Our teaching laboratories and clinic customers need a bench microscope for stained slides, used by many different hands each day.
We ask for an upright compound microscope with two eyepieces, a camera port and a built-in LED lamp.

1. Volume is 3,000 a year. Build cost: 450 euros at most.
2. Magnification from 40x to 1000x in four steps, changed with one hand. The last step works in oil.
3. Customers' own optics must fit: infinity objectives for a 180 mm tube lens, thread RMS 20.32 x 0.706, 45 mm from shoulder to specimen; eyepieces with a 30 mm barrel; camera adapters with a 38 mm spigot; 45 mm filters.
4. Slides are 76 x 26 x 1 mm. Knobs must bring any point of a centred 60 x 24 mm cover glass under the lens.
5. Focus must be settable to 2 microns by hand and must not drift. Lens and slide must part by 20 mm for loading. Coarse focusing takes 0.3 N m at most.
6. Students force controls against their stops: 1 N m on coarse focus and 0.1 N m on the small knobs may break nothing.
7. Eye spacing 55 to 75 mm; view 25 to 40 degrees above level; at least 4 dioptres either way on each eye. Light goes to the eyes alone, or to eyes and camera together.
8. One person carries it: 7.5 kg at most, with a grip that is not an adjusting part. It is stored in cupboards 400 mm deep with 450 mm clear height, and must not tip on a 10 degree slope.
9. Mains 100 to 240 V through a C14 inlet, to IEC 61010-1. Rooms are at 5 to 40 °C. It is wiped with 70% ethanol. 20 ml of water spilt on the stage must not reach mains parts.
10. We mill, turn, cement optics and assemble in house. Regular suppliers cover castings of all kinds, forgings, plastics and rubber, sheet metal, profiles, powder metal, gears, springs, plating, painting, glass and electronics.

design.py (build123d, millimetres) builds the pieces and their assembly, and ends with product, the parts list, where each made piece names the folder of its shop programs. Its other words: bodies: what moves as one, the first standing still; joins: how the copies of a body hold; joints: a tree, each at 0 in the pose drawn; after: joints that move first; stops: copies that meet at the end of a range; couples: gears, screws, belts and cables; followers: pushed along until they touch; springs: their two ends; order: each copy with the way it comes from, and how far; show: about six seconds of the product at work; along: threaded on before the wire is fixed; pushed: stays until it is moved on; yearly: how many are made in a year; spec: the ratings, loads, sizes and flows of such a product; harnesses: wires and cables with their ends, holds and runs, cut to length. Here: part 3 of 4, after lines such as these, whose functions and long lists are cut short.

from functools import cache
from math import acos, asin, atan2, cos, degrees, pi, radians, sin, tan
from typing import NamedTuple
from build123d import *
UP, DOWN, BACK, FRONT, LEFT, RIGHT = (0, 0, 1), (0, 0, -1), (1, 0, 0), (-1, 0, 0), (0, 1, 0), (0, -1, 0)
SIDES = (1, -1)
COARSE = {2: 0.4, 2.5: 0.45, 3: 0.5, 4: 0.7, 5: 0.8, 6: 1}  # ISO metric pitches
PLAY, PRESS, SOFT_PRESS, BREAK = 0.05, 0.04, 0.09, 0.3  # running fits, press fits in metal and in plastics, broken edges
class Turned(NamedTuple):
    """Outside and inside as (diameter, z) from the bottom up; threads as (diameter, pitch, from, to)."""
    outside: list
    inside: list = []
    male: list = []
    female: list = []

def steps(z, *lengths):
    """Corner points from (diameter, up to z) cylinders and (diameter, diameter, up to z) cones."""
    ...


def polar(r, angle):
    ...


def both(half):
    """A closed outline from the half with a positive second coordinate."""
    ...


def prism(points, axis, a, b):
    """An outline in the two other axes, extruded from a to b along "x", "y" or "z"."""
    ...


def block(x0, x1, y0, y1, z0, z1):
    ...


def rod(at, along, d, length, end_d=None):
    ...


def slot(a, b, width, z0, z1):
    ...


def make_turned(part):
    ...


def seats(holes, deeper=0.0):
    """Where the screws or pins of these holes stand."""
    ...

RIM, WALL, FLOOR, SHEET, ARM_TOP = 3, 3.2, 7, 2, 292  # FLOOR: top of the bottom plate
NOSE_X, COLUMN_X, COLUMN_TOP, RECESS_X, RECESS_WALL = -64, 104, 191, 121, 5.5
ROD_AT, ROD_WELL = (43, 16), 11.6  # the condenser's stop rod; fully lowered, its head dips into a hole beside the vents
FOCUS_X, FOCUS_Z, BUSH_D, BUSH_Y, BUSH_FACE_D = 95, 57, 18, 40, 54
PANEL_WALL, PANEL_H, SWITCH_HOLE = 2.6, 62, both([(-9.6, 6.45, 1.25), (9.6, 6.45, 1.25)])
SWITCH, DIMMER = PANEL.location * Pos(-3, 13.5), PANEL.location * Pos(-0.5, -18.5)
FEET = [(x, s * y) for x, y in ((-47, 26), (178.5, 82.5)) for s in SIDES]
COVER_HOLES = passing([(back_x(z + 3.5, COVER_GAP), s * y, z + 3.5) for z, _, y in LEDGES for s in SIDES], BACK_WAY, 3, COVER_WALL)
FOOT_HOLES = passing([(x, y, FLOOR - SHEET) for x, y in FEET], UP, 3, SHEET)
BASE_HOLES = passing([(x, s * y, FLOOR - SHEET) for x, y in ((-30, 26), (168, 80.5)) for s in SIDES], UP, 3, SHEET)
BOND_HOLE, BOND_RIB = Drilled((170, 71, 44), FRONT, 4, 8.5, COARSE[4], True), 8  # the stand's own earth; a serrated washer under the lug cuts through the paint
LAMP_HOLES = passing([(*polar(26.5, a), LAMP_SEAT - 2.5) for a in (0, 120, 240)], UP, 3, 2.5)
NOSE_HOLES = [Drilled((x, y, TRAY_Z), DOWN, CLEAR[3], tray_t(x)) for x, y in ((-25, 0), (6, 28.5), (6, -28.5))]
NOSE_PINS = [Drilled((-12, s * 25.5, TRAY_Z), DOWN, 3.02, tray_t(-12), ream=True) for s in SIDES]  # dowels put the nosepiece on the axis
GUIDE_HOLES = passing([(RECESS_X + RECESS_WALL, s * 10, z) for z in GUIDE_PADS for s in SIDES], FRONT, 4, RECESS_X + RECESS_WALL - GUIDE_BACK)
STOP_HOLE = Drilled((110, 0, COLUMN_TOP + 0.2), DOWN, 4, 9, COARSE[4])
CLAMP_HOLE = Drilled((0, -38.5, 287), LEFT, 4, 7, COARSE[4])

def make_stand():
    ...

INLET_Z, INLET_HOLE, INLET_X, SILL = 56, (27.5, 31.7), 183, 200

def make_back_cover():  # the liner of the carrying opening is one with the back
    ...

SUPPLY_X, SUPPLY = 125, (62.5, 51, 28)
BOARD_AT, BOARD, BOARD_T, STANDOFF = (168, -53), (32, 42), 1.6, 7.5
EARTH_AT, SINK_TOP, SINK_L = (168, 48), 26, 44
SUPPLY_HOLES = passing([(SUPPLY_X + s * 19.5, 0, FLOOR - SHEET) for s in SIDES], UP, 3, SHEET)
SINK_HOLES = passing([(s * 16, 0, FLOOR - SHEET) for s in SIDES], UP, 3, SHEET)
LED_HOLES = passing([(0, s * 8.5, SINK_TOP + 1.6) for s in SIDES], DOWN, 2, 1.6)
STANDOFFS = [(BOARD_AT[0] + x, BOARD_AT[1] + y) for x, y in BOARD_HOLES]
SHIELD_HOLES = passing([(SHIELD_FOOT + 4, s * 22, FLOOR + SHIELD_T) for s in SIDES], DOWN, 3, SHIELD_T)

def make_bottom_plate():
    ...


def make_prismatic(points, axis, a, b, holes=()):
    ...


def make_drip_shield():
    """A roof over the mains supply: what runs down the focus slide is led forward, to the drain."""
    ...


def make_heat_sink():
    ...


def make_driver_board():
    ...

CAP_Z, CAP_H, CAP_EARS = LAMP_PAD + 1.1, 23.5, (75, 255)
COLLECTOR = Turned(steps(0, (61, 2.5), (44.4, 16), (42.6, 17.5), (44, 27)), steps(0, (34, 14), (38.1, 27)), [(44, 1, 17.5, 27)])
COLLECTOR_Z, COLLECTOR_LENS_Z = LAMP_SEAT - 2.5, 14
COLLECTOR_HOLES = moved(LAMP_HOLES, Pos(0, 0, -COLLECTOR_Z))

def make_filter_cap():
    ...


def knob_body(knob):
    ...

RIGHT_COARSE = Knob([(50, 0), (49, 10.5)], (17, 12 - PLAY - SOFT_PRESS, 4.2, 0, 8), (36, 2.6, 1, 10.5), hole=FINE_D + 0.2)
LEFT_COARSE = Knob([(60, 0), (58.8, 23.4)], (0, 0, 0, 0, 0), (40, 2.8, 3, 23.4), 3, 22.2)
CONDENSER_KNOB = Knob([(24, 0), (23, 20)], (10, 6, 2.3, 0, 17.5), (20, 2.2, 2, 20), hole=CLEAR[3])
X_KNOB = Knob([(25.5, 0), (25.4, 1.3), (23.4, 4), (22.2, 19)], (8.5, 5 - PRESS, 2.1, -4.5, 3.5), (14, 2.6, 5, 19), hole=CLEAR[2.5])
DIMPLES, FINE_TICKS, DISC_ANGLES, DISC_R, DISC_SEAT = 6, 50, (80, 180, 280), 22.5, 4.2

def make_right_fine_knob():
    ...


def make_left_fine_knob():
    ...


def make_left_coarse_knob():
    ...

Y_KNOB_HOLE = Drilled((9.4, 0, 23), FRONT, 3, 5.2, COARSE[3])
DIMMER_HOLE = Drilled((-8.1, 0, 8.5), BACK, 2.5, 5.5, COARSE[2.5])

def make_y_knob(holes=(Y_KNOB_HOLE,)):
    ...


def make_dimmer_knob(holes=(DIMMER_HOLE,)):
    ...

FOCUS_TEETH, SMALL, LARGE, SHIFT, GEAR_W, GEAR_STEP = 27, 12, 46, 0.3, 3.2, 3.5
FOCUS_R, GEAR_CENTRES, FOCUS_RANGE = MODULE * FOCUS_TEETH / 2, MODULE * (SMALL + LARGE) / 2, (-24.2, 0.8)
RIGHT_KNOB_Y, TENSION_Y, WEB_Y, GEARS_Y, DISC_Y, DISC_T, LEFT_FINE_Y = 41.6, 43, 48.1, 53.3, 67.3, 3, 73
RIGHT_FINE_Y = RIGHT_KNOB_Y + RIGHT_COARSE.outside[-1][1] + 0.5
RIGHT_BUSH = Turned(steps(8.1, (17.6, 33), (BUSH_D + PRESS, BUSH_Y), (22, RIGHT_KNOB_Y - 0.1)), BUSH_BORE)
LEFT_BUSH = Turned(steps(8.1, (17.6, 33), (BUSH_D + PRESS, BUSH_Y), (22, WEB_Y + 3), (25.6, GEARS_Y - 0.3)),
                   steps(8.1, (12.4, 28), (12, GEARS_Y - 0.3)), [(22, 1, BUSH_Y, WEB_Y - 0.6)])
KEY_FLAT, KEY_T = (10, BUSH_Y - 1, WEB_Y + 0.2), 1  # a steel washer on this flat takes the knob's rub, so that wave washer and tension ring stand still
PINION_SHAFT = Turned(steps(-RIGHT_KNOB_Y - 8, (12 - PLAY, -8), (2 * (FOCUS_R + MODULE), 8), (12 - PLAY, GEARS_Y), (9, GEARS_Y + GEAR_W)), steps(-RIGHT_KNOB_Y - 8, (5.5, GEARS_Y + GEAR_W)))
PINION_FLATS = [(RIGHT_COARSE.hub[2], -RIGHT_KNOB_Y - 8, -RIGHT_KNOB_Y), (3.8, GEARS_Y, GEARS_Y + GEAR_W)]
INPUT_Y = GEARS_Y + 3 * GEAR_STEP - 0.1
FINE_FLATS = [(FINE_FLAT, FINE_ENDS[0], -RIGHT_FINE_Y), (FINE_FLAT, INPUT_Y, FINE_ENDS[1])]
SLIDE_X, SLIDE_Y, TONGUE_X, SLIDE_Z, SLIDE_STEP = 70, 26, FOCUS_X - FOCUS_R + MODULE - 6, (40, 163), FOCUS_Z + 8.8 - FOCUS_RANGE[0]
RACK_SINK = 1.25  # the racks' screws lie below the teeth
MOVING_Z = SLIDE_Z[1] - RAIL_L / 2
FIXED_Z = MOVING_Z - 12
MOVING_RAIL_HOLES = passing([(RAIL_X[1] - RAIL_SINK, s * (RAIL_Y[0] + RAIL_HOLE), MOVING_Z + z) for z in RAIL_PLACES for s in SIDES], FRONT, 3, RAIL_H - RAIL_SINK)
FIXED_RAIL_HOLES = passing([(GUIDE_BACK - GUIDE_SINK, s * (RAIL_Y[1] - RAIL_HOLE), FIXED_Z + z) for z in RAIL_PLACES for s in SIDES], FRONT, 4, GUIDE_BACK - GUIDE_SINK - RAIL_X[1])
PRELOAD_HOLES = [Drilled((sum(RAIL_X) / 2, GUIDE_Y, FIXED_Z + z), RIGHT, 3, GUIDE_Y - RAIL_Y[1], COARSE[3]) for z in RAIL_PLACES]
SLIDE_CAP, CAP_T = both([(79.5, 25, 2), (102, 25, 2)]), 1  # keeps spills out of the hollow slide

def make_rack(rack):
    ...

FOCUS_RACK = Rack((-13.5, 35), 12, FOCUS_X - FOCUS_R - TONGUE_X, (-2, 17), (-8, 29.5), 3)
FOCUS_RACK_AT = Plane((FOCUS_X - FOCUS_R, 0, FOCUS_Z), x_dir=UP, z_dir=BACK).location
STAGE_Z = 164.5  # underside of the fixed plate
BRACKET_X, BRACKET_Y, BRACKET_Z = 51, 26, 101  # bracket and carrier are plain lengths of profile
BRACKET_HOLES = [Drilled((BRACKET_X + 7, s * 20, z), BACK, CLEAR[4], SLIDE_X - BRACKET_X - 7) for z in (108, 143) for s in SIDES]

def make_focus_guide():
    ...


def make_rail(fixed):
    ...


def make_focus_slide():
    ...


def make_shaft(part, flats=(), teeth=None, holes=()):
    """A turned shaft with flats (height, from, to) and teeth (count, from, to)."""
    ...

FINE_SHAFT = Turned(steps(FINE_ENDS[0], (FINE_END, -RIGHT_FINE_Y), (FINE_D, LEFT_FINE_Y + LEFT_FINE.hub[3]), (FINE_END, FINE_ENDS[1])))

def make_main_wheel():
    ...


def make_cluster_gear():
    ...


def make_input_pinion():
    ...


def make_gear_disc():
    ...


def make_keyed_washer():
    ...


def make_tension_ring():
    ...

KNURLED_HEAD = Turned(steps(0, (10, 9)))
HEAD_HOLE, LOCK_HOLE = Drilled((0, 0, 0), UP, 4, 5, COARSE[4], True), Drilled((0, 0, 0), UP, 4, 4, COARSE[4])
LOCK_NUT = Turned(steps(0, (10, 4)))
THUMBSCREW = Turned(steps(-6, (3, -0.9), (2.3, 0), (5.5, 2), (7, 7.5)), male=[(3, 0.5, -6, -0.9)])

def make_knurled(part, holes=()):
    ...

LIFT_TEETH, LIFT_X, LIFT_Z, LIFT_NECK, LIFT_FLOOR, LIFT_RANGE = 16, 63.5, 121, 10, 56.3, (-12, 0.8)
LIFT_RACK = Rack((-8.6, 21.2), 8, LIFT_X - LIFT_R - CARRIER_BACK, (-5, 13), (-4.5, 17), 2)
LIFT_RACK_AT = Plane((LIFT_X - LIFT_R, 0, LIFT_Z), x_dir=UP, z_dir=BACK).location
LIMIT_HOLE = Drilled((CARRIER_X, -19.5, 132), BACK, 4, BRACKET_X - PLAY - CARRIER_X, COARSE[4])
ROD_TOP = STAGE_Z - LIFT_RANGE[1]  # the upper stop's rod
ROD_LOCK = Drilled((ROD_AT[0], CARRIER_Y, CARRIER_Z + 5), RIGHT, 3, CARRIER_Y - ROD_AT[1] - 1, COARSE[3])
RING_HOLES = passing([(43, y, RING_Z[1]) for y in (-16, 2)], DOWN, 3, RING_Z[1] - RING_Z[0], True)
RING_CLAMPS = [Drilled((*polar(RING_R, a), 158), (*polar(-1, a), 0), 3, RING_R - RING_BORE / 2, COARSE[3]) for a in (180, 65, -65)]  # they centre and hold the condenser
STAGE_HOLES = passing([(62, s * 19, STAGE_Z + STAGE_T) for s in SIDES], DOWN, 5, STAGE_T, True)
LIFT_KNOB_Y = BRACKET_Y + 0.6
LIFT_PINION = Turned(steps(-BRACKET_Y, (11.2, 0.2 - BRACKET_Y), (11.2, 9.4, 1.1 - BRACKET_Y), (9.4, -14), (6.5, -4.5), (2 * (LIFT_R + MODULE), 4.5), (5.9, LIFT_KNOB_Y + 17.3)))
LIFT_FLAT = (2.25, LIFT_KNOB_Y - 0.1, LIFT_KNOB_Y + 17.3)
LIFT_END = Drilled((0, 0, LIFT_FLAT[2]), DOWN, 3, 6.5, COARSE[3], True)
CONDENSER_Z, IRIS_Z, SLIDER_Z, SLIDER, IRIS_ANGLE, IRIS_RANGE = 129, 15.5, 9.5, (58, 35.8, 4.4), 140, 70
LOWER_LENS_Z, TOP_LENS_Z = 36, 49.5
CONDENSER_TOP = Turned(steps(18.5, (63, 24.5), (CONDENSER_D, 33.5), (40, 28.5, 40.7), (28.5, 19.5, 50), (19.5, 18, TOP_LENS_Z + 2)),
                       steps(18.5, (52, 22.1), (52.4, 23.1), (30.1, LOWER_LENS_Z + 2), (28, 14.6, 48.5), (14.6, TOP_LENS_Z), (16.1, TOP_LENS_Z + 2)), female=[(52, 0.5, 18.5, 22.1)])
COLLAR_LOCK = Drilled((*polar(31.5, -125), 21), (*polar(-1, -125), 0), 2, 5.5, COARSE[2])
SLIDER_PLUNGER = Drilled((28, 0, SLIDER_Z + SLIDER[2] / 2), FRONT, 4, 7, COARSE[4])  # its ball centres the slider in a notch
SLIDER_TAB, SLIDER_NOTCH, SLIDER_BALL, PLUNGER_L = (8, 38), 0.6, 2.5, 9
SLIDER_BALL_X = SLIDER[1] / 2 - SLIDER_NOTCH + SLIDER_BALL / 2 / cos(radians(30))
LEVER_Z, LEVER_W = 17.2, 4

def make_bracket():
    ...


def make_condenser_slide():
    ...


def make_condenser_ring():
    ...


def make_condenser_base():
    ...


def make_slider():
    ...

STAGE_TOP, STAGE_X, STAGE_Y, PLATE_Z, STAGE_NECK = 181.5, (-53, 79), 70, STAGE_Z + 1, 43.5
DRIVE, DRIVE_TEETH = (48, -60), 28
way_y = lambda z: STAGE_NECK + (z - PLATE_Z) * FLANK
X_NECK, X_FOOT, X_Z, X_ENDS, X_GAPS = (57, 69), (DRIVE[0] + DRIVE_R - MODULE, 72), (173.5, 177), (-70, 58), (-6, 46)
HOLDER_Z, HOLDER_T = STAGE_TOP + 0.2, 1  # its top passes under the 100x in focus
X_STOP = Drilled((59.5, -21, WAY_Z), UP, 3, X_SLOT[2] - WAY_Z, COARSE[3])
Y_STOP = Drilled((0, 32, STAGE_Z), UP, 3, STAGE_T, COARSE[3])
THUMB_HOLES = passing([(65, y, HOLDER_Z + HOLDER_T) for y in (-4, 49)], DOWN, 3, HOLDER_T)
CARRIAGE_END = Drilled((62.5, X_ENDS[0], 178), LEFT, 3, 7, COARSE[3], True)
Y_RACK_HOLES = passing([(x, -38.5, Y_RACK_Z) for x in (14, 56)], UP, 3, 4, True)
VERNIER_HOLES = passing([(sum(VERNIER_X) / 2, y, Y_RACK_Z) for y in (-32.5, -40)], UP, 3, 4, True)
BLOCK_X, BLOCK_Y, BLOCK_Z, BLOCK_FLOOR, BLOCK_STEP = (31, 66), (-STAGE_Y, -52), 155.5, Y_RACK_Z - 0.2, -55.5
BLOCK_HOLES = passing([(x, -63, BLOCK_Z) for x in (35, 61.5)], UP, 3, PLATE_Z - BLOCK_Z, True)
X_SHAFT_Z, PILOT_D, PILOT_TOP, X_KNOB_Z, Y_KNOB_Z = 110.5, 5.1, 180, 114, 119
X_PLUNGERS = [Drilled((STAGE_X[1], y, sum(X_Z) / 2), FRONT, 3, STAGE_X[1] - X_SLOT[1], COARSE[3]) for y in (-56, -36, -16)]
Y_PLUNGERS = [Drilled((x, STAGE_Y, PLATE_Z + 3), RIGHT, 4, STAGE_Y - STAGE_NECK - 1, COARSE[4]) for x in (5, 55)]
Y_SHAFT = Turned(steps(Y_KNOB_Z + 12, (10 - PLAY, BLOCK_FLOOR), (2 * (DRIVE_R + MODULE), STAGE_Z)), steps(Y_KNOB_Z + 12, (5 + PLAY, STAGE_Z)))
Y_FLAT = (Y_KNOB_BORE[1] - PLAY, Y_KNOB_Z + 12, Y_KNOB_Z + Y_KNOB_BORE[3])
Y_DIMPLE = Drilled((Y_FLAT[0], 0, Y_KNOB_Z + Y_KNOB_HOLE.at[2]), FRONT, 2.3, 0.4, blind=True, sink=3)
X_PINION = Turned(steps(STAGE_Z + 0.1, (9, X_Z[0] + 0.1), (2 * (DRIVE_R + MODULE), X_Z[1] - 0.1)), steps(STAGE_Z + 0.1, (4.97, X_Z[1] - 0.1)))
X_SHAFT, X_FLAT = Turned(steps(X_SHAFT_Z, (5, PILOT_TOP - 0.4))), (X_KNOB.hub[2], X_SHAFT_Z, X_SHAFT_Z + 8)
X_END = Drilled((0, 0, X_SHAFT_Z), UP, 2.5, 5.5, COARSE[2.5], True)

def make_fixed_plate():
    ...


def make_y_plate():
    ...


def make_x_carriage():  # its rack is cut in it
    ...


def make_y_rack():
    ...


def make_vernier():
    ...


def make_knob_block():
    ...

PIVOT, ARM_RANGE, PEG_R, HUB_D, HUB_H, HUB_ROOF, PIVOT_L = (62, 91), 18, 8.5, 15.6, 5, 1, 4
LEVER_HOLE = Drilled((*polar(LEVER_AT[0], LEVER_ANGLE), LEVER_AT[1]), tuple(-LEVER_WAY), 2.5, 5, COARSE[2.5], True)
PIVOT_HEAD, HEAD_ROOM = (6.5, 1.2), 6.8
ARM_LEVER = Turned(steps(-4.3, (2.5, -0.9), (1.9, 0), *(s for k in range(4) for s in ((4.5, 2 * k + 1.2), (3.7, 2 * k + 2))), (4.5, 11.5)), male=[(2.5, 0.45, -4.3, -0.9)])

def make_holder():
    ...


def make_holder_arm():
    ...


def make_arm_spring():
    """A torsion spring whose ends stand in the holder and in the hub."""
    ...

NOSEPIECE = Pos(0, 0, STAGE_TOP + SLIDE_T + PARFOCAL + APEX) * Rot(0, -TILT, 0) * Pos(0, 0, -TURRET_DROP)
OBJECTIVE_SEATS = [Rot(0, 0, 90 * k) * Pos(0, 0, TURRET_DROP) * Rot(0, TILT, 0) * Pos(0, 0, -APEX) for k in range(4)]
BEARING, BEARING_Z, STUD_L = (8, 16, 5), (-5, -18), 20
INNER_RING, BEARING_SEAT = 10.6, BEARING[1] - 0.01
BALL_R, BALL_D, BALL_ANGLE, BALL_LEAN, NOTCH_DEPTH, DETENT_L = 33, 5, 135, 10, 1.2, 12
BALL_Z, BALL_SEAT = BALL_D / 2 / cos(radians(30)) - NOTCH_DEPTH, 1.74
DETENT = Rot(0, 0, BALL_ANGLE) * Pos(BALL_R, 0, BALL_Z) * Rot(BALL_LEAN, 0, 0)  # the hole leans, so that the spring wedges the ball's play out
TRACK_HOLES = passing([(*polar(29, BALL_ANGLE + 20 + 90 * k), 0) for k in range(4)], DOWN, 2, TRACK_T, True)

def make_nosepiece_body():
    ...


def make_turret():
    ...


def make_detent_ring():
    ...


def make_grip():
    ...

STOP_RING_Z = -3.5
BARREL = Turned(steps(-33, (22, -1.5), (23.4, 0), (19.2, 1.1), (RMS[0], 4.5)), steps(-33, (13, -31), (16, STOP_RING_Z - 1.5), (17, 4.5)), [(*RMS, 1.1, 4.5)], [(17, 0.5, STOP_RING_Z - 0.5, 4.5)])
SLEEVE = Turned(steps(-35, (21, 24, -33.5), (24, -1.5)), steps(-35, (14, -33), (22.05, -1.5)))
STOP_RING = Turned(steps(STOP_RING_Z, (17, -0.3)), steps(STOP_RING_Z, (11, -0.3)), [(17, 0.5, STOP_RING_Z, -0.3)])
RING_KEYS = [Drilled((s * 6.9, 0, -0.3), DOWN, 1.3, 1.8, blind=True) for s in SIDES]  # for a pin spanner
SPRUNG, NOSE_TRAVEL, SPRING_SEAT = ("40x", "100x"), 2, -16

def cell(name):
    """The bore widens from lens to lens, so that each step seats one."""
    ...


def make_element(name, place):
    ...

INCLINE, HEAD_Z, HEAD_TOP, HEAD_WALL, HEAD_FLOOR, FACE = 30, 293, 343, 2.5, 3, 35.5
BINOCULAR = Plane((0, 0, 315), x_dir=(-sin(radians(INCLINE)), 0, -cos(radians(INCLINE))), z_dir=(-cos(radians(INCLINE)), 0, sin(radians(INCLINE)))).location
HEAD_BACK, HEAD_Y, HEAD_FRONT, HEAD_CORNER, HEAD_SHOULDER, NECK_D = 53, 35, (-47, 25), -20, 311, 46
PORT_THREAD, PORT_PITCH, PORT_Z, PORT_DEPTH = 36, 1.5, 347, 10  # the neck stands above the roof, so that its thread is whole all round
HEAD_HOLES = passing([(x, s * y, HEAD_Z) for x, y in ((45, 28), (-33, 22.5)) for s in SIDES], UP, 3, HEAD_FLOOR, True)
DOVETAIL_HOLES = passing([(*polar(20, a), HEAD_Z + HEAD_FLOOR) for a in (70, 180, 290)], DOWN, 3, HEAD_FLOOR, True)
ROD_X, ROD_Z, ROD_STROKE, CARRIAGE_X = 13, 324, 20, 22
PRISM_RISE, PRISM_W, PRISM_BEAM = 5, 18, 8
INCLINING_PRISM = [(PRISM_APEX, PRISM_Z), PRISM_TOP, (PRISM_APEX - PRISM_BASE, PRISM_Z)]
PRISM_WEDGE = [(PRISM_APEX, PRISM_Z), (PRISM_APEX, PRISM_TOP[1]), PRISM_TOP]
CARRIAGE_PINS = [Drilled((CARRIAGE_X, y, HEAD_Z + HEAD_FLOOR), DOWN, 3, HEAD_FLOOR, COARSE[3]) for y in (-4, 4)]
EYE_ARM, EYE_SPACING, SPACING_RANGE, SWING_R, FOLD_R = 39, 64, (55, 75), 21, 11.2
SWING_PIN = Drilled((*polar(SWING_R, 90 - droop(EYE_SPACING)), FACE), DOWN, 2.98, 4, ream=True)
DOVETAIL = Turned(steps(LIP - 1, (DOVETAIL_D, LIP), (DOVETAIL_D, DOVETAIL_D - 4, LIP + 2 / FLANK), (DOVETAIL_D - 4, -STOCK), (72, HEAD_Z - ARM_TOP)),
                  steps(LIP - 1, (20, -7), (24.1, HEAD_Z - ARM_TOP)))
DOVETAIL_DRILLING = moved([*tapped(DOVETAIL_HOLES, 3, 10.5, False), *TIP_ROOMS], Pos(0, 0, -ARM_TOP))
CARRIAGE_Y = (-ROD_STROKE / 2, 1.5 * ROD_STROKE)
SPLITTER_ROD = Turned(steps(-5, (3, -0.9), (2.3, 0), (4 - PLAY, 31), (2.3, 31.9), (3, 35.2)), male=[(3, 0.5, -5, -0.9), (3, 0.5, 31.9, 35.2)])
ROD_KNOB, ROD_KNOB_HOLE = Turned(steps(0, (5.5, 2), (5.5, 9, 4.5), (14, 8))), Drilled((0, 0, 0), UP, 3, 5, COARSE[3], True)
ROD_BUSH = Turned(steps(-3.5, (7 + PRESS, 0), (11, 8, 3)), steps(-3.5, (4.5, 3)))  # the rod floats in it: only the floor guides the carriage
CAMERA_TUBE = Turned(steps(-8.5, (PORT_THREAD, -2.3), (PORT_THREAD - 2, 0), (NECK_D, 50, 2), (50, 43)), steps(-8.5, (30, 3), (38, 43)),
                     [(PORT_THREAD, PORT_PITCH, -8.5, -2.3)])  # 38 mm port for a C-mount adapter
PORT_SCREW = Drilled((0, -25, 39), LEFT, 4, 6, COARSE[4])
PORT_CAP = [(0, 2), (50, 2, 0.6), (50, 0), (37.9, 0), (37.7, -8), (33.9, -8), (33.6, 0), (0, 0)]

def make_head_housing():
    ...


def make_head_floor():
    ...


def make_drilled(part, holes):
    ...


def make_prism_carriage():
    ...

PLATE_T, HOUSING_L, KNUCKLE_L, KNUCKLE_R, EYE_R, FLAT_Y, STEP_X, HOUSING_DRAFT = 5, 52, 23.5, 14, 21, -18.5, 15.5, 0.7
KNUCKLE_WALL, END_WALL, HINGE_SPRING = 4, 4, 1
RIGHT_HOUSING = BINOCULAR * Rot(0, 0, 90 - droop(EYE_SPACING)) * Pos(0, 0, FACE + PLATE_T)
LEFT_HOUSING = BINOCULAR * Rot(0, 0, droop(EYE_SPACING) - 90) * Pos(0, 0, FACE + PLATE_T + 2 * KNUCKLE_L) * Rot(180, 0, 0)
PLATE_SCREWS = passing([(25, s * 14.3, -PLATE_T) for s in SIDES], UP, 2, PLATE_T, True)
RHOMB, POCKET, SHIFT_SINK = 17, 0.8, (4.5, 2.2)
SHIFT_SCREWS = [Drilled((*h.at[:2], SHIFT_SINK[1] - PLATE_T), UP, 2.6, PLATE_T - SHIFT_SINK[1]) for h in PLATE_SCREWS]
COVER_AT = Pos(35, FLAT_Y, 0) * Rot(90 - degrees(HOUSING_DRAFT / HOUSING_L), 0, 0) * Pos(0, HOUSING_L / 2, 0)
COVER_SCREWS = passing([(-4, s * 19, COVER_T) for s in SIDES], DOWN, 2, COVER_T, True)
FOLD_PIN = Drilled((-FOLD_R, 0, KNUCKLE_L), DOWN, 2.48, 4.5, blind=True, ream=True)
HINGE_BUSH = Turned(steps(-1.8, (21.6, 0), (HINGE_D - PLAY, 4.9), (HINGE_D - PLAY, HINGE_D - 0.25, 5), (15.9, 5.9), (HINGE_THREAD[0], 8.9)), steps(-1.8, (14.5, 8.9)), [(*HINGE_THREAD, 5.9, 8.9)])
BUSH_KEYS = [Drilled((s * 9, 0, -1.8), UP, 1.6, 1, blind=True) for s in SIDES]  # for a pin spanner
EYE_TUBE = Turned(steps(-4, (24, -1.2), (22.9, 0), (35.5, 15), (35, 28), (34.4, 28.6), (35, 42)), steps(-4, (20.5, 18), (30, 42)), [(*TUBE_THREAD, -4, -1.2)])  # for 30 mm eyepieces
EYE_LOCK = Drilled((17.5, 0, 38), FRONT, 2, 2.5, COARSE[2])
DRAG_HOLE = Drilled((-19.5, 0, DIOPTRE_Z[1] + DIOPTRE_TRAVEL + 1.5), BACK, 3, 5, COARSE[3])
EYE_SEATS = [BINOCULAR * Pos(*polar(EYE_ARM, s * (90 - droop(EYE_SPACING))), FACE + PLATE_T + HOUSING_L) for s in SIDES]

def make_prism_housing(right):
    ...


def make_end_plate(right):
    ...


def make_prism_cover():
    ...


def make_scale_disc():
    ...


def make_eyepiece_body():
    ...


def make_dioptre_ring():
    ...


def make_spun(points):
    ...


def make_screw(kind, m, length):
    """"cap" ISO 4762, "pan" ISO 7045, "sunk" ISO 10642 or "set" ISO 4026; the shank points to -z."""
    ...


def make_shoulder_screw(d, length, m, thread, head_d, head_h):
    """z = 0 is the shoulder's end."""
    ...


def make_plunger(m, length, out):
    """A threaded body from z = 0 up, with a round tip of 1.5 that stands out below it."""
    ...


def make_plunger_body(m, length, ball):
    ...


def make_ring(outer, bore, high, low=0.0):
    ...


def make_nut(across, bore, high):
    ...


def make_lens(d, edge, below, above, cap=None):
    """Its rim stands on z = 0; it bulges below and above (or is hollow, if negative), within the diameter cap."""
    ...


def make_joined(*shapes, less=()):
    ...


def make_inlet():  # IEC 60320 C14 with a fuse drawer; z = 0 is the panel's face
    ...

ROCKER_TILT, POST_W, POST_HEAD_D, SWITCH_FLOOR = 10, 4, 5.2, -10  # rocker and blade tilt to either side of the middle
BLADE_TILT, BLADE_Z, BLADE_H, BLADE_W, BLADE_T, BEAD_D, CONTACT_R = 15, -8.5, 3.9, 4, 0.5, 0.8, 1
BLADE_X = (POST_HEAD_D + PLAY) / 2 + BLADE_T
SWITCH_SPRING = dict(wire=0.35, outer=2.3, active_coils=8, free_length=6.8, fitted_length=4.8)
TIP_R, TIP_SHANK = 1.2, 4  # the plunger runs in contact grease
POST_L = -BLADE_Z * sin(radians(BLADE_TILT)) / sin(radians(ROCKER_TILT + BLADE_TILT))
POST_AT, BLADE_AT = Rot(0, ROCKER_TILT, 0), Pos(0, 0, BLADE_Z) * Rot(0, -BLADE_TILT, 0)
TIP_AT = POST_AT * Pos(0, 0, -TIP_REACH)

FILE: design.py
def make_switch_body():
    """One tab carries the blade's cradle and rest, the other the fixed contact; the post stops on the walls of its well."""
    barbs = [prism([(s * 9, -PANEL_WALL - 0.05), (s * 10.1, -PANEL_WALL - 0.05), (s * 9, -9)], "y", -3, 3) for s in SIDES]
    tabs = [block(x - 0.4, x + 0.4, -2.4, 2.4, -17, -11) for x in SWITCH_TABS]
    rest = (BLADE_AT * Pos(-BLADE_X - CONTACT_R, 0, BLADE_H - CONTACT_R / 2)).position
    wells = [block(-x, x, -y, y, SWITCH_FLOOR, 0) for x, y in ((POST_L * sin(radians(ROCKER_TILT)) + POST_HEAD_D / 2, 5.1), (rest.X, BLADE_W / 2 + PLAY))]
    housing = make_joined(prism(both([(-10.5, 7.5, 1), (10.5, 7.5, 1)]), "z", 0, 2), prism(both([(-9.5, 6.35, 1.2), (9.5, 6.35, 1.2)]), "z", -11, 0), *barbs, *tabs,
                          less=[block(-8.2, 8.2, -5.1, 5.1, -4.5, 3), rod((0, -5.9, 0), LEFT, 2.1, 11.8), *wells])
    cradle = block(-0.6, 0.6, -BLADE_W / 2, BLADE_W / 2, SWITCH_FLOOR, BLADE_Z - 0.2) - rod((0, -BLADE_W / 2, BLADE_Z), LEFT, BEAD_D + PLAY, BLADE_W)
    return make_joined(housing, cradle, *(Pos(s * rest.X, 0, rest.Z) * Solid.make_sphere(CONTACT_R) for s in SIDES))


def make_rocker():
    post = [POST_AT * block(-POST_W / 2, POST_W / 2, -4, 4, -POST_L, 0), POST_AT * rod((0, -4, -POST_L), LEFT, POST_HEAD_D, 8)]
    bore = TIP_AT * rod((0, 0, TIP_SHANK + SWITCH_SPRING["fitted_length"]), DOWN, 2 * TIP_R + PLAY, 12)
    return make_joined(prism([(-7.6, -1.5), (7.6, 0), (7.6, 2.4), (0, 2.8), (-6.6, 5.2)], "y", -5, 5), rod((0, -5.8, 0), LEFT, 2, 11.6), *post, less=[bore])


def make_switch_plunger():
    return make_joined(Solid.make_sphere(TIP_R, angle2=0), rod((0, 0, 0), UP, 2 * TIP_R, TIP_SHANK))


def make_switch_blade():
    """It rocks on a bead across its underside."""
    outer, inner = (prism([(-x, BLADE_H), (-x, z, r), (x, z, r), (x, BLADE_H)], "y", -BLADE_W / 2, BLADE_W / 2)
                    for x, z, r in ((BLADE_X, 0, 3 * BLADE_T), (BLADE_X - BLADE_T, BLADE_T, 2 * BLADE_T)))
    return make_joined(outer, rod((0, -BLADE_W / 2, 0), LEFT, BEAD_D, BLADE_W), less=[inner])


def make_potentiometer():
    lugs = [block(x - 1, x + 1, -13, -7, -PANEL_WALL - 4.4, -PANEL_WALL - 4) for x in (-LUG_PITCH, 0, LUG_PITCH)]
    return make_joined(rod((0, 0, -PANEL_WALL), DOWN, 16.5, 8), rod((0, 0, -PANEL_WALL), UP, 7, 6.5), *lugs, less=[rod((0, 0, -4), UP, 6.05, 9)])


def make_supply():
    x, y, z = (v / 2 for v in SUPPLY)
    holes = [rod((s * 19.5, 0, 0), UP, 3, 5) for s in SIDES] + [rod((x, v, SUPPLY_PORT_Z), FRONT, 3.5, 3) for v in SUPPLY_PORTS]
    return make_joined(block(-x, x, -y, y, 0, 2 * z), less=[block(x - 12, x, -y, y, 17, 2 * z), *holes])


def make_led():
    return make_joined(rod((0, 0, 0), UP, 20, 1.6), rod((0, 0, 1.6), UP, 8, 2.4), Pos(0, 0, 4) * Solid.make_sphere(2.7, angle1=0), less=[rod((0, s * 8.5, 0), UP, 2.4, 2) for s in SIDES])


def make_iris_body():
    return make_spun([(41, IRIS_Z), (45.9, IRIS_Z), (45.9, LEVER_Z), (38, LEVER_Z), (38, 18.4), (45.9, 18.4), (45.9, 23.1), (32, 23.1), (32, 19.4), (20, 19.4), (20, 19), (32, 19), (32, IRIS_Z)])


def make_iris_lever():
    return make_joined(rod((0, 0, LEVER_Z + 0.1), UP, 45, 0.8), prism(both([(15, LEVER_W / 2), (40.5, LEVER_W / 2, 1.5)]), "z", LEVER_Z + 0.1, LEVER_Z + 0.9), less=[rod((0, 0, 0), UP, 38.1, 30)])


INLET_TABS, SWITCH_TABS, SUPPLY_PORTS, SUPPLY_PORT_Z, LUG_PITCH = ((-8, -9), (8, 2), (0, 10)), (-3.5, 3.5), [7.62 * k for k in range(-2, 3)], 11, 5
# The splitting rhomb carries a block that gives both eyes the same length of glass.
SPLITTING_RHOMB = [(x - RHOMB / 2, k * RHOMB) for x, k in ((0, 0), (EYE_ARM, 0), (EYE_ARM + RHOMB, 1), (EYE_ARM + RHOMB, 2), (EYE_ARM, 2), (EYE_ARM, 1), (0, 1))]
FOLDING_RHOMB = [(x - RHOMB / 2, k * RHOMB) for x, k in ((0, 1), (EYE_ARM, 1), (EYE_ARM + RHOMB, 0), (RHOMB, 0))]


def make_rhomb(points):  # its corners at the hinge are ground round
    return make_joined(prism(points, "y", -RHOMB / 2, RHOMB / 2) & slot((0, 0), (2 * EYE_ARM, 0), RHOMB + 3, 0, 2 * RHOMB))


# ---- Where things stand
leftward = lambda y, x=FOCUS_X, z=FOCUS_Z: Plane((x, y, z), x_dir=FRONT, z_dir=LEFT).location
rightward = lambda y, x=FOCUS_X, z=FOCUS_Z: Plane((x, y, z), x_dir=FRONT, z_dir=RIGHT).location
HERE, CONDENSER, ARM = Location(), Pos(0, 0, CONDENSER_Z), Pos(*PIVOT, HOLDER_Z + HOLDER_T)
INLET = Plane((INLET_X, 0, INLET_Z), x_dir=LEFT, z_dir=BACK).location
OBJECTIVE = [NOSEPIECE * seat for seat in OBJECTIVE_SEATS]
EYE = [seat * Pos(0, 0, EYE_TUBE.outside[-1][1]) for seat in EYE_SEATS]
HOUSINGS, PORT = (RIGHT_HOUSING, LEFT_HOUSING), Pos(0, 0, PORT_Z)
BALL, Y_DRIVE = NOSEPIECE * DETENT, Pos(DRIVE) * Rot(0, 0, 16 * 360 / DRIVE_TEETH)
RAILS = [Rot(180 * k, 0, 0) for k in (0, 1)]
DETENT_SPRING = dict(wire=0.6, outer=4.8, active_coils=9, free_length=13.6, fitted_length=DETENT_L - BALL_SEAT, ends="closed")
NOSE_SPRING = dict(wire=0.7, outer=15.2, active_coils=4, free_length=18, fitted_length=STOP_RING_Z - SPRING_SEAT, ends="closed")
HINGES = BINOCULAR * Pos(0, 0, FACE - KNUCKLE_WALL - HINGE_SPRING), LEFT_HOUSING * Pos(0, 0, KNUCKLE_L - KNUCKLE_WALL - HINGE_SPRING)
STOP_Z = SLIDE_Z[1] + FOCUS_RANGE[1]


def make_coil(spring):
    return make_ring(spring["outer"], spring["outer"] - 2 * spring["wire"], spring["fitted_length"])


def make_pin(d, length):
    return make_turned(Turned(steps(0, (d, length))))


if __name__ == "__main__":
    pan_3x6, pan_3x8, sunk_3x8, sunk_2x8 = make_screw("pan", 3, 6), make_screw("pan", 3, 8), make_screw("sunk", 3, 8), make_screw("sunk", 2, 8)
    cluster, knurled_head, barrel, sleeve = make_cluster_gear(), make_knurled(KNURLED_HEAD, [HEAD_HOLE]), make_turned(BARREL), make_turned(SLEEVE)
    eyepiece_body, dioptre_ring = make_eyepiece_body(), make_dioptre_ring()
    assembly = Compound(children=[
        HERE * make_stand(),  # Stand-1
        HERE * make_back_cover(),  # Back cover-1
        *[at * pan_3x8 for at in seats(COVER_HOLES)],  # Cover screw
        HERE * make_bottom_plate(),  # Bottom plate-1
        *[Pos(*at, 0) * make_spun([(7, 0), (11, 0), (13, 5), (3.4, 5), (3.4, 3), (7, 3)]) for at in FEET],  # Foot
        *[at * pan_3x8 for at in seats(FOOT_HOLES, -2)],  # Foot screw
        *[at * pan_3x8 for at in seats(BASE_HOLES)],  # Base screw
        Pos(SUPPLY_X, 0, FLOOR) * make_supply(),  # Power supply-1
        *[at * pan_3x6 for at in seats(SUPPLY_HOLES + SINK_HOLES)],  # Plate screw
        HERE * make_drip_shield(),  # Drip shield-1
        *[at * make_screw("pan", 3, 4) for at in seats(SHIELD_HOLES)],  # Shield screw
        HERE * make_heat_sink(),  # Heat sink-1
        Pos(0, 0, SINK_TOP) * make_led(),  # LED-1
        *[at * make_screw("pan", 2, 5) for at in seats(LED_HOLES)],  # LED screw
        *[Pos(*at, FLOOR - SHEET) * make_ring(4.2, 3, 8) for at in STANDOFFS],  # Standoff
        Pos(*BOARD_AT, FLOOR - SHEET + 8) * make_driver_board(),  # Driver board-1
        *[Pos(*at, FLOOR - SHEET + 8 + BOARD_T) * pan_3x6 for at in STANDOFFS],  # Board screw
        Pos(*EARTH_AT, FLOOR - SHEET) * make_pin(4, 10),  # Earth stud-1
        *[at * make_ring(8, 4.3, 0.5) for at in (Pos(*EARTH_AT, FLOOR + 1), *seats([BOND_HOLE]))],  # Earth washer
        seats([BOND_HOLE], -1.5)[0] * make_screw("pan", 4, 8),  # Earth screw-1
        Pos(*EARTH_AT, FLOOR + 1.5) * make_nut(7, 4, 3.2),  # Earth nut-1
        INLET * make_inlet(),  # Mains inlet-1
        SWITCH * make_switch_body(),  # Switch body-1
        SWITCH * make_rocker(),  # Switch rocker-1
        SWITCH * TIP_AT * make_switch_plunger(),  # Switch plunger-1
        SWITCH * TIP_AT * Pos(0, 0, TIP_SHANK) * make_coil(SWITCH_SPRING),  # Switch spring-1
        SWITCH * BLADE_AT * make_switch_blade(),  # Switch blade-1
        DIMMER * make_potentiometer(),  # Potentiometer-1
        DIMMER * Pos(0, 0, -4) * make_pin(6, 18.8),  # Potentiometer shaft-1
        DIMMER * make_nut(10, 7, 2),  # Panel nut-1
        DIMMER * Pos(0, 0, 0.6) * make_dimmer_knob(),  # Dimmer knob-1
        DIMMER * Pos(0, 0, 0.6) * seats([DIMMER_HOLE], 0.1)[0] * make_screw("set", 2.5, 5),  # Dimmer screw-1
        Pos(0, 0, COLLECTOR_Z) * make_drilled(COLLECTOR, COLLECTOR_HOLES),  # Collector cell-1
        Pos(0, 0, COLLECTOR_Z + COLLECTOR_LENS_Z) * make_lens(38, 3, 0, 7),  # Collector lens-1
        *[at * pan_3x6 for at in seats(LAMP_HOLES)],  # Collector screw
        Pos(0, 0, CAP_Z) * make_filter_cap(),  # Filter cap-1

        HERE * make_focus_guide(),  # Focus guide-1
        *[at * make_screw("cap", 4, 12) for at in seats(GUIDE_HOLES)],  # Guide screw
        *[Pos(0, 0, FIXED_Z) * side * make_rail(True) for side in RAILS],  # Fixed rail
        *[Pos(0, 0, MOVING_Z) * side * make_rail(False) for side in RAILS],  # Moving rail
        *[at * make_screw("cap", 4, 8) for at in seats(FIXED_RAIL_HOLES)],  # Fixed rail screw
        *[at * make_screw("cap", 3, 12) for at in seats(MOVING_RAIL_HOLES)],  # Moving rail screw
        *[at * make_screw("set", 3, 5) for at in seats(PRELOAD_HOLES)],  # Preload screw
        Pos(0, 0, SLIDE_Z[1]) * make_prismatic(SLIDE_CAP, "z", 0, CAP_T),  # Slide cap-1
        HERE * make_focus_slide(),  # Focus slide-1
        FOCUS_RACK_AT * make_rack(FOCUS_RACK),  # Focus rack-1
        *[FOCUS_RACK_AT * at * make_screw("sunk", 3, 10) for at in seats(FOCUS_RACK.holes(), RACK_SINK)],  # Focus rack screw
        leftward(0) * make_shaft(LEFT_BUSH, [KEY_FLAT]),  # Left bush-1
        rightward(0) * make_turned(RIGHT_BUSH),  # Right bush-1
        leftward(0) * make_shaft(PINION_SHAFT, PINION_FLATS, (FOCUS_TEETH, -8, 8)),  # Pinion shaft-1
        leftward(TENSION_Y) * make_tension_ring(),  # Tension ring-1
        leftward(WEB_Y - KEY_T) * make_keyed_washer(),  # Keyed washer-1
        leftward(WEB_Y - KEY_T - 0.6) * make_ring(30, 22.4, 0.6),  # Tension washer-1
        rightward(WEB_Y + LEFT_COARSE.outside[-1][1]) * make_left_coarse_knob(),  # Left coarse knob-1
        rightward(-RIGHT_KNOB_Y) * knob_body(RIGHT_COARSE),  # Right coarse knob-1
        leftward(GEARS_Y) * make_main_wheel(),  # Main wheel-1
        *[leftward(GEARS_Y - 0.1 + k * GEAR_STEP) * Pos(GEAR_CENTRES * (k != 1), 0, 0) * cluster for k in range(3)],  # Cluster gear
        leftward(INPUT_Y) * make_input_pinion(),  # Input pinion-1
        leftward(DISC_Y) * make_gear_disc(),  # Gear disc-1
        leftward(WEB_Y + 1.2) * Pos(GEAR_CENTRES, 0, 0) * make_pin(3, 22),  # Gear pin-1
        *[leftward(DISC_Y + DISC_T) * Pos(polar(DISC_R, a)) * make_screw("pan", 2.2, 9.5) for a in DISC_ANGLES],  # Disc screw
        leftward(0) * make_shaft(FINE_SHAFT, FINE_FLATS),  # Fine shaft-1
        leftward(DISC_Y + DISC_T) * make_ring(6, 3.2, 0.5),  # Fine washer-1
        leftward(LEFT_FINE_Y) * make_left_fine_knob(),  # Left fine knob-1
        rightward(-RIGHT_FINE_Y) * make_right_fine_knob(),  # Right fine knob-1
        Pos(*STOP_HOLE.at[:2], STOP_Z + 38) * make_screw("set", 4, 38),  # Focus stop-1
        Pos(*STOP_HOLE.at[:2], COLUMN_TOP + 0.25) * make_knurled(LOCK_NUT, [LOCK_HOLE]),  # Lock nut-1
        Pos(*STOP_HOLE.at[:2], STOP_Z + 38 - HEAD_HOLE.depth) * knurled_head,  # Knurled head-1

        HERE * make_bracket(),  # Stage bracket-1
        *[at * make_screw("cap", 4, 20) for at in seats(BRACKET_HOLES)],  # Bracket screw
        HERE * make_condenser_slide(),  # Condenser slide-1
        LIFT_RACK_AT * make_rack(LIFT_RACK),  # Condenser rack-1
        *[LIFT_RACK_AT * at * sunk_2x8 for at in seats(LIFT_RACK.holes(), RACK_SINK)],  # Condenser rack screw
        seats([LIMIT_HOLE], 1.5)[0] * make_screw("set", 4, 16),  # Limit screw-1
        HERE * make_condenser_ring(),  # Condenser ring-1
        *[at * make_screw("sunk", 3, 16) for at in seats(RING_HOLES)],  # Ring screw
        *[at * make_screw("set", 3, 6) for at in seats(RING_CLAMPS)],  # Condenser clamp
        Pos(*ROD_AT, ROD_TOP) * make_screw("set", 4, 68),  # Condenser stop-1
        seats([ROD_LOCK])[0] * make_screw("set", 3, 6),  # Stop lock-1
        Pos(*ROD_AT, ROD_TOP - 68 + HEAD_HOLE.depth) * Rot(180, 0, 0) * knurled_head,  # Knurled head-2
        leftward(0, LIFT_X, LIFT_Z) * make_shaft(LIFT_PINION, [LIFT_FLAT], (LIFT_TEETH, -4.5, 4.5), [LIFT_END]),  # Condenser pinion-1
        leftward(BRACKET_Y, LIFT_X, LIFT_Z) * make_ring(12, 6.4, 0.5),  # Condenser washer-1
        leftward(LIFT_KNOB_Y, LIFT_X, LIFT_Z) * knob_body(CONDENSER_KNOB),  # Condenser knob-1
        leftward(LIFT_KNOB_Y + CONDENSER_KNOB.outside[-1][1], LIFT_X, LIFT_Z) * pan_3x8,  # Knob screw-1
        CONDENSER * make_condenser_base(),  # Condenser base-1

        CONDENSER * make_drilled(CONDENSER_TOP, [COLLAR_LOCK]),  # Condenser top-1
        CONDENSER * seats([COLLAR_LOCK], 0.5)[0] * make_screw("set", 2, 5),  # Collar screw-1
        CONDENSER * make_iris_body(),  # Iris body-1
        CONDENSER * Rot(0, 0, IRIS_ANGLE) * make_iris_lever(),  # Iris lever-1
        CONDENSER * Pos(0, 0, LOWER_LENS_Z) * make_lens(30, 2, 5.5, 2.5, 28),  # Condenser lens-1
        CONDENSER * Pos(0, 0, TOP_LENS_Z) * make_lens(16, 2, 8.4, 0, 13.7),  # Top lens-1
        CONDENSER * make_slider(),  # Slider-1
        CONDENSER * seats([SLIDER_PLUNGER], PLUNGER_L + 0.7)[0] * make_plunger_body(4, PLUNGER_L, SLIDER_BALL),  # Slider plunger-1
        CONDENSER * Pos(SLIDER_BALL_X, 0, SLIDER_PLUNGER.at[2]) * Sphere(SLIDER_BALL / 2),  # Slider ball-1

        HERE * make_fixed_plate(),  # Fixed plate-1
        *[at * make_screw("sunk", 5, 16) for at in seats(STAGE_HOLES)],  # Stage screw
        HERE * make_y_rack(),  # Y rack-1
        HERE * make_vernier(),  # Vernier-1
        *[at * sunk_3x8 for at in seats(Y_RACK_HOLES + VERNIER_HOLES)],  # Rack screw
        seats([Y_STOP])[0] * make_screw("set", 3, 8),  # Y stop-1
        HERE * make_y_plate(),  # Y plate-1
        HERE * make_x_carriage(),  # X carriage-1
        seats([CARRIAGE_END])[0] * pan_3x6,  # Carriage end screw-1
        seats([X_STOP], 0.1)[0] * make_screw("set", 3, 5),  # X stop-1
        *[at * make_plunger(3, 7, 0.15) for at in seats(X_PLUNGERS, STAGE_X[1] - X_FOOT[1] - 0.15)],  # Ball plunger
        *[at * make_plunger(4, 15, 1) for at in seats(Y_PLUNGERS, STAGE_Y - way_y(PLATE_Z + 3) - 1.11)],  # Pin plunger
        Pos(DRIVE) * make_shaft(X_SHAFT, [X_FLAT], holes=[X_END]),  # X shaft-1
        Pos(DRIVE) * make_shaft(X_PINION, teeth=(DRIVE_TEETH, X_Z[0] + 0.1, X_Z[1])),  # X pinion-1
        Y_DRIVE * make_shaft(Y_SHAFT, [Y_FLAT], (DRIVE_TEETH, BLOCK_FLOOR, STAGE_Z), [Y_DIMPLE]),  # Y shaft-1
        HERE * make_knob_block(),  # Knob block-1
        *[at * make_screw("sunk", 3, 14) for at in seats(BLOCK_HOLES)],  # Block screw
        Y_DRIVE * Pos(0, 0, Y_KNOB_Z) * make_y_knob(),  # Y knob-1
        Y_DRIVE * Pos(0, 0, Y_KNOB_Z) * seats([Y_KNOB_HOLE], 0.35)[0] * make_screw("set", 3, 5),  # Y knob screw-1
        Pos(*DRIVE, X_KNOB_Z) * Rot(180, 0, 0) * knob_body(X_KNOB),  # X knob-1
        Pos(*DRIVE, X_KNOB_Z - X_KNOB.outside[-1][1]) * Rot(180, 0, 0) * make_screw("pan", 2.5, 20),  # X knob screw-1
        HERE * make_holder(),  # Slide holder-1
        *[at * make_knurled(THUMBSCREW) for at in seats(THUMB_HOLES)],  # Thumbscrew
        ARM * make_holder_arm(),  # Holder arm-1
        ARM * make_arm_spring(),  # Arm spring-1
        ARM * make_shoulder_screw(4, PIVOT_L, 3, 4, *PIVOT_HEAD),  # Arm pivot-1
        Pos(*PIVOT, HOLDER_Z - 1.5) * make_nut(5.5, 3, 1.5),  # Arm nut-1
        ARM * seats([LEVER_HOLE])[0] * make_turned(ARM_LEVER),  # Arm lever-1

        NOSEPIECE * make_nosepiece_body(),  # Nosepiece body-1
        *[at * make_screw("pan", 3, 10) for at in seats(NOSE_HOLES)],  # Nosepiece screw
        *[at * make_pin(3, 8) for at in seats(NOSE_PINS, NOSE_PINS[0].depth + 4.5)],  # Nosepiece pin
        NOSEPIECE * make_turret(),  # Turret-1
        NOSEPIECE * make_detent_ring(),  # Detent ring-1
        *[NOSEPIECE * at * make_screw("sunk", 2, 6) for at in seats(TRACK_HOLES)],  # Detent ring screw
        *[NOSEPIECE * Pos(0, 0, z) * make_ring(INNER_RING, BEARING[0], BEARING[2]) for z in BEARING_Z],  # Bearing inner ring
        *[NOSEPIECE * Pos(0, 0, z) * make_ring(BEARING[1], INNER_RING + 0.4, BEARING[2]) for z in BEARING_Z],  # Bearing outer ring
        NOSEPIECE * make_grip(),  # Turret grip-1
        NOSEPIECE * Rot(180, 0, 0) * make_shoulder_screw(BEARING[0] - 0.03, STUD_L, 6, 11, 13, 5.5),  # Turret stud-1
        NOSEPIECE * Pos(0, 0, -STUD_L) * make_ring(10.8, 8.2, STUD_L + BEARING_Z[1]),  # Turret washer-1
        BALL * Sphere(BALL_D / 2),  # Detent ball-1
        BALL * Pos(0, 0, BALL_SEAT) * make_coil(DETENT_SPRING),  # Detent spring-1
        *[at * barrel for at in OBJECTIVE],  # Objective barrel
        *[at * sleeve for at in OBJECTIVE],  # Objective sleeve
        *[at * make_drilled(STOP_RING, RING_KEYS) for at in OBJECTIVE],  # Stop ring
        *[at * Pos(0, 0, SPRING_SEAT) * make_coil(NOSE_SPRING) for at in OBJECTIVE[2:]],  # Nose spring
        OBJECTIVE[0] * make_turned(cell("4x")),  # Cell 4x-1
        OBJECTIVE[1] * make_turned(cell("10x")),  # Cell 10x-1
        OBJECTIVE[2] * make_turned(cell("40x")),  # Cell 40x-1
        OBJECTIVE[3] * make_turned(cell("100x")),  # Cell 100x-1
        OBJECTIVE[0] * make_element("4x", "Front"),  # Front lens 4x-1
        OBJECTIVE[0] * make_element("4x", "Rear"),  # Rear lens 4x-1
        OBJECTIVE[1] * make_element("10x", "Front"),  # Front lens 10x-1
        OBJECTIVE[1] * make_element("10x", "Rear"),  # Rear lens 10x-1
        OBJECTIVE[2] * make_element("40x", "Front"),  # Front lens 40x-1
        OBJECTIVE[2] * make_element("40x", "Second"),  # Second lens 40x-1
        OBJECTIVE[2] * make_element("40x", "Rear"),  # Rear lens 40x-1
        OBJECTIVE[3] * make_element("100x", "Front"),  # Front lens 100x-1
        OBJECTIVE[3] * make_element("100x", "Second"),  # Second lens 100x-1
        OBJECTIVE[3] * make_element("100x", "Third"),  # Third lens 100x-1
        OBJECTIVE[3] * make_element("100x", "Rear"),  # Rear lens 100x-1

        HERE * make_head_housing(),  # Head housing-1
        HERE * make_head_floor(),  # Head floor-1
        *[at * sunk_3x8 for at in seats(HEAD_HOLES + DOVETAIL_HOLES)],  # Head screw
        Pos(0, 0, ARM_TOP) * make_drilled(DOVETAIL, DOVETAIL_DRILLING),  # Head dovetail-1
        Pos(0, 0, ARM_TOP - 7) * make_lens(24, 5, 0.25, 0.25, 19.2),  # Tube lens-1
        seats([CLAMP_HOLE], 0.63)[0] * make_screw("set", 4, 10),  # Head clamp-1
        HERE * make_prism_carriage(),  # Prism carriage-1
        *[at * make_ring(7, 4.2, 0.5) for at in seats(CARRIAGE_PINS, -3.5)],  # Carriage washer
        *[at * make_shoulder_screw(4, 4, 3, HEAD_FLOOR, 7, 2) for at in seats(CARRIAGE_PINS)],  # Carriage screw
        HERE * make_prismatic(INCLINING_PRISM, "y", -PRISM_W / 2, PRISM_W / 2),  # Inclining prism-1
        Pos(0, ROD_STROKE, 0) * make_prismatic(INCLINING_PRISM, "y", -PRISM_W / 2, PRISM_W / 2),  # Splitting prism-1
        *[Pos(0, y, 0) * make_prismatic(PRISM_WEDGE, "y", -PRISM_W / 2, PRISM_W / 2) for y in (0, ROD_STROKE)],  # Prism wedge
        rightward(-HEAD_Y + 0.8, ROD_X, ROD_Z) * make_turned(ROD_BUSH),  # Rod bush-1
        rightward(CARRIAGE_Y[0], ROD_X, ROD_Z) * make_turned(SPLITTER_ROD),  # Splitter rod-1
        rightward(CARRIAGE_Y[0] - 31, ROD_X, ROD_Z) * make_drilled(ROD_KNOB, [ROD_KNOB_HOLE]),  # Splitter knob-1
        PORT * make_drilled(CAMERA_TUBE, [PORT_SCREW]),  # Camera tube-1
        PORT * Pos(0, 0, CAMERA_TUBE.outside[-1][1]) * make_spun(PORT_CAP),  # Port cap-1
        PORT * seats([PORT_SCREW], 1.08)[0] * make_screw("set", 4, 5),  # Port screw-1
        RIGHT_HOUSING * make_prism_housing(True),  # Right housing-1
        LEFT_HOUSING * make_prism_housing(False),  # Left housing-1
        RIGHT_HOUSING * make_end_plate(True),  # Rear plate-1
        LEFT_HOUSING * make_end_plate(False),  # Front plate-1
        *[RIGHT_HOUSING * at * make_screw("sunk", 2, 10) for at in seats(PLATE_SCREWS)],  # Rear plate screw
        *[LEFT_HOUSING * at * make_screw("cap", 2, 8) for at in seats(SHIFT_SCREWS)],  # Front plate screw
        RIGHT_HOUSING * Pos(0, 0, -POCKET) * make_rhomb(SPLITTING_RHOMB),  # Splitting rhomb-1
        LEFT_HOUSING * Pos(0, 0, -POCKET) * make_rhomb(FOLDING_RHOMB),  # Folding rhomb-1
        *[side * COVER_AT * make_prism_cover() for side in HOUSINGS],  # Prism cover
        *[side * COVER_AT * at * make_screw("sunk", 2, 5) for side in HOUSINGS for at in seats(COVER_SCREWS)],  # Prism cover screw
        *[at * make_drilled(HINGE_BUSH, BUSH_KEYS) for at in HINGES],  # Hinge bush
        *[at * make_ring(21.6, 18.2, HINGE_SPRING) for at in HINGES],  # Hinge washer
        BINOCULAR * seats([SWING_PIN], 4.4)[0] * make_pin(3, 8),  # Swing pin-1
        RIGHT_HOUSING * seats([FOLD_PIN], 4)[0] * make_pin(2.5, 6),  # Fold pin-1
        BINOCULAR * Pos(0, 0, FACE + PLATE_T + HOUSING_L) * make_scale_disc(),  # Scale disc-1
        *[at * make_drilled(EYE_TUBE, [EYE_LOCK]) for at in EYE_SEATS],  # Eyepiece tube
        *[at * seats([EYE_LOCK], 0.03)[0] * make_screw("set", 2, 2.5) for at in EYE_SEATS],  # Eyepiece lock
        *[at * eyepiece_body for at in EYE],  # Eyepiece body
        *[at * seats([DRAG_HOLE])[0] * make_screw("set", 3, 6) for at in EYE],  # Dioptre screw
        *[at * Pos(0, 0, -4) * make_lens(26, 4, 2, 2, 19) for at in EYE],  # Field lens
        *[at * dioptre_ring for at in EYE],  # Dioptre ring
        *[at * Pos(0, 0, 27.5) * make_lens(24, 4, 3, 1.6) for at in EYE],  # Eye lens
    ])


# ---- The product
WHITE, BLACK_PAINT, BLACK, BLACK_PLASTIC, CHROME = "#f1f1f3 paint", "#222225 paint", "black anodised", "#1e1e21 plastic", "chrome"
CAST, ALU, PROFILE, SHEET_ALU, BRASS, POM, STAINLESS = "aluminium A380", "aluminium 6061-T6", "aluminium 6063-T6", "aluminium 5052-H32", "brass C360", "acetal (POM)", "stainless steel 303"


def thread(male, d, pitch, z0, z1, at=HERE):
    return {"male": male, "d": d, "pitch": pitch, "from": point(at, z0), "to": point(at, z1)}


def threads(part=Turned([]), holes=()):
    cut_on_lathe = [thread(male, *t) for male, kind in ((True, part.male), (False, part.female)) for t in kind]
    return {"threads": cut_on_lathe + [thread(False, h.d, h.pitch, 0, -h.depth, at) for h, at in zip(holes, seats(holes)) if h.pitch]}


def point(place, z=0.0, x=0.0, y=0.0):
    return [round(v, 4) for v in (place * Pos(x, y, z)).position]


def way(place, z=1.0, x=0.0, y=0.0):
    return [round(b - a, 4) for a, b in zip(point(place), point(place, z, x, y))]


def made(material, finish, *names, **more):
    return {name: {"folder": name.lower().replace(" ", "_"), "material": material, "finish": finish, **more} for name in names}


def bought(what, *names, **more):
    return {name: {"bought": what, **more} for name in names}


def glass(what, name, grams):
    return bought(what, name, finish="clear", material="glass", grams=grams)


def wave_washer(name, bore, outer, free, newtons, kind="wave spring washer"):
    return bought(f"{kind} {bore} x {outer}, {free} high when free, {newtons} N as fitted", name, material="spring steel", finish="blackened steel", flexible=True,
                  grams=round(0.0015 * (outer ** 2 - bore ** 2), 2))


def plunger(name, tip, m, length):
    return bought(f"spring plunger M{m} x {length} with a locking patch, acetal {tip}", name, material="steel", finish="blackened steel", grams=0.5, threads=[thread(True, m, COARSE[m], 0, length)])


def copies(name, *numbers):
    """Copies 1 to n of a piece, or those from a to b."""
    return [f"{name}-{k}" for k in range(numbers[0] if numbers[1:] else 1, numbers[-1] + 1)]


def one(*names):
    return [name if name[-1].isdigit() and "-" in name or name[0] == "@" else f"{name}-1" for name in names]


def put(what, towards=None, travel=30, **more):
    what = one(what) if isinstance(what, str) else what
    return {"put": what, **({"from": list(towards), "travel": travel} if towards else {}), **more}


def group(name, *steps):
    return {"group": name, "steps": list(steps)}
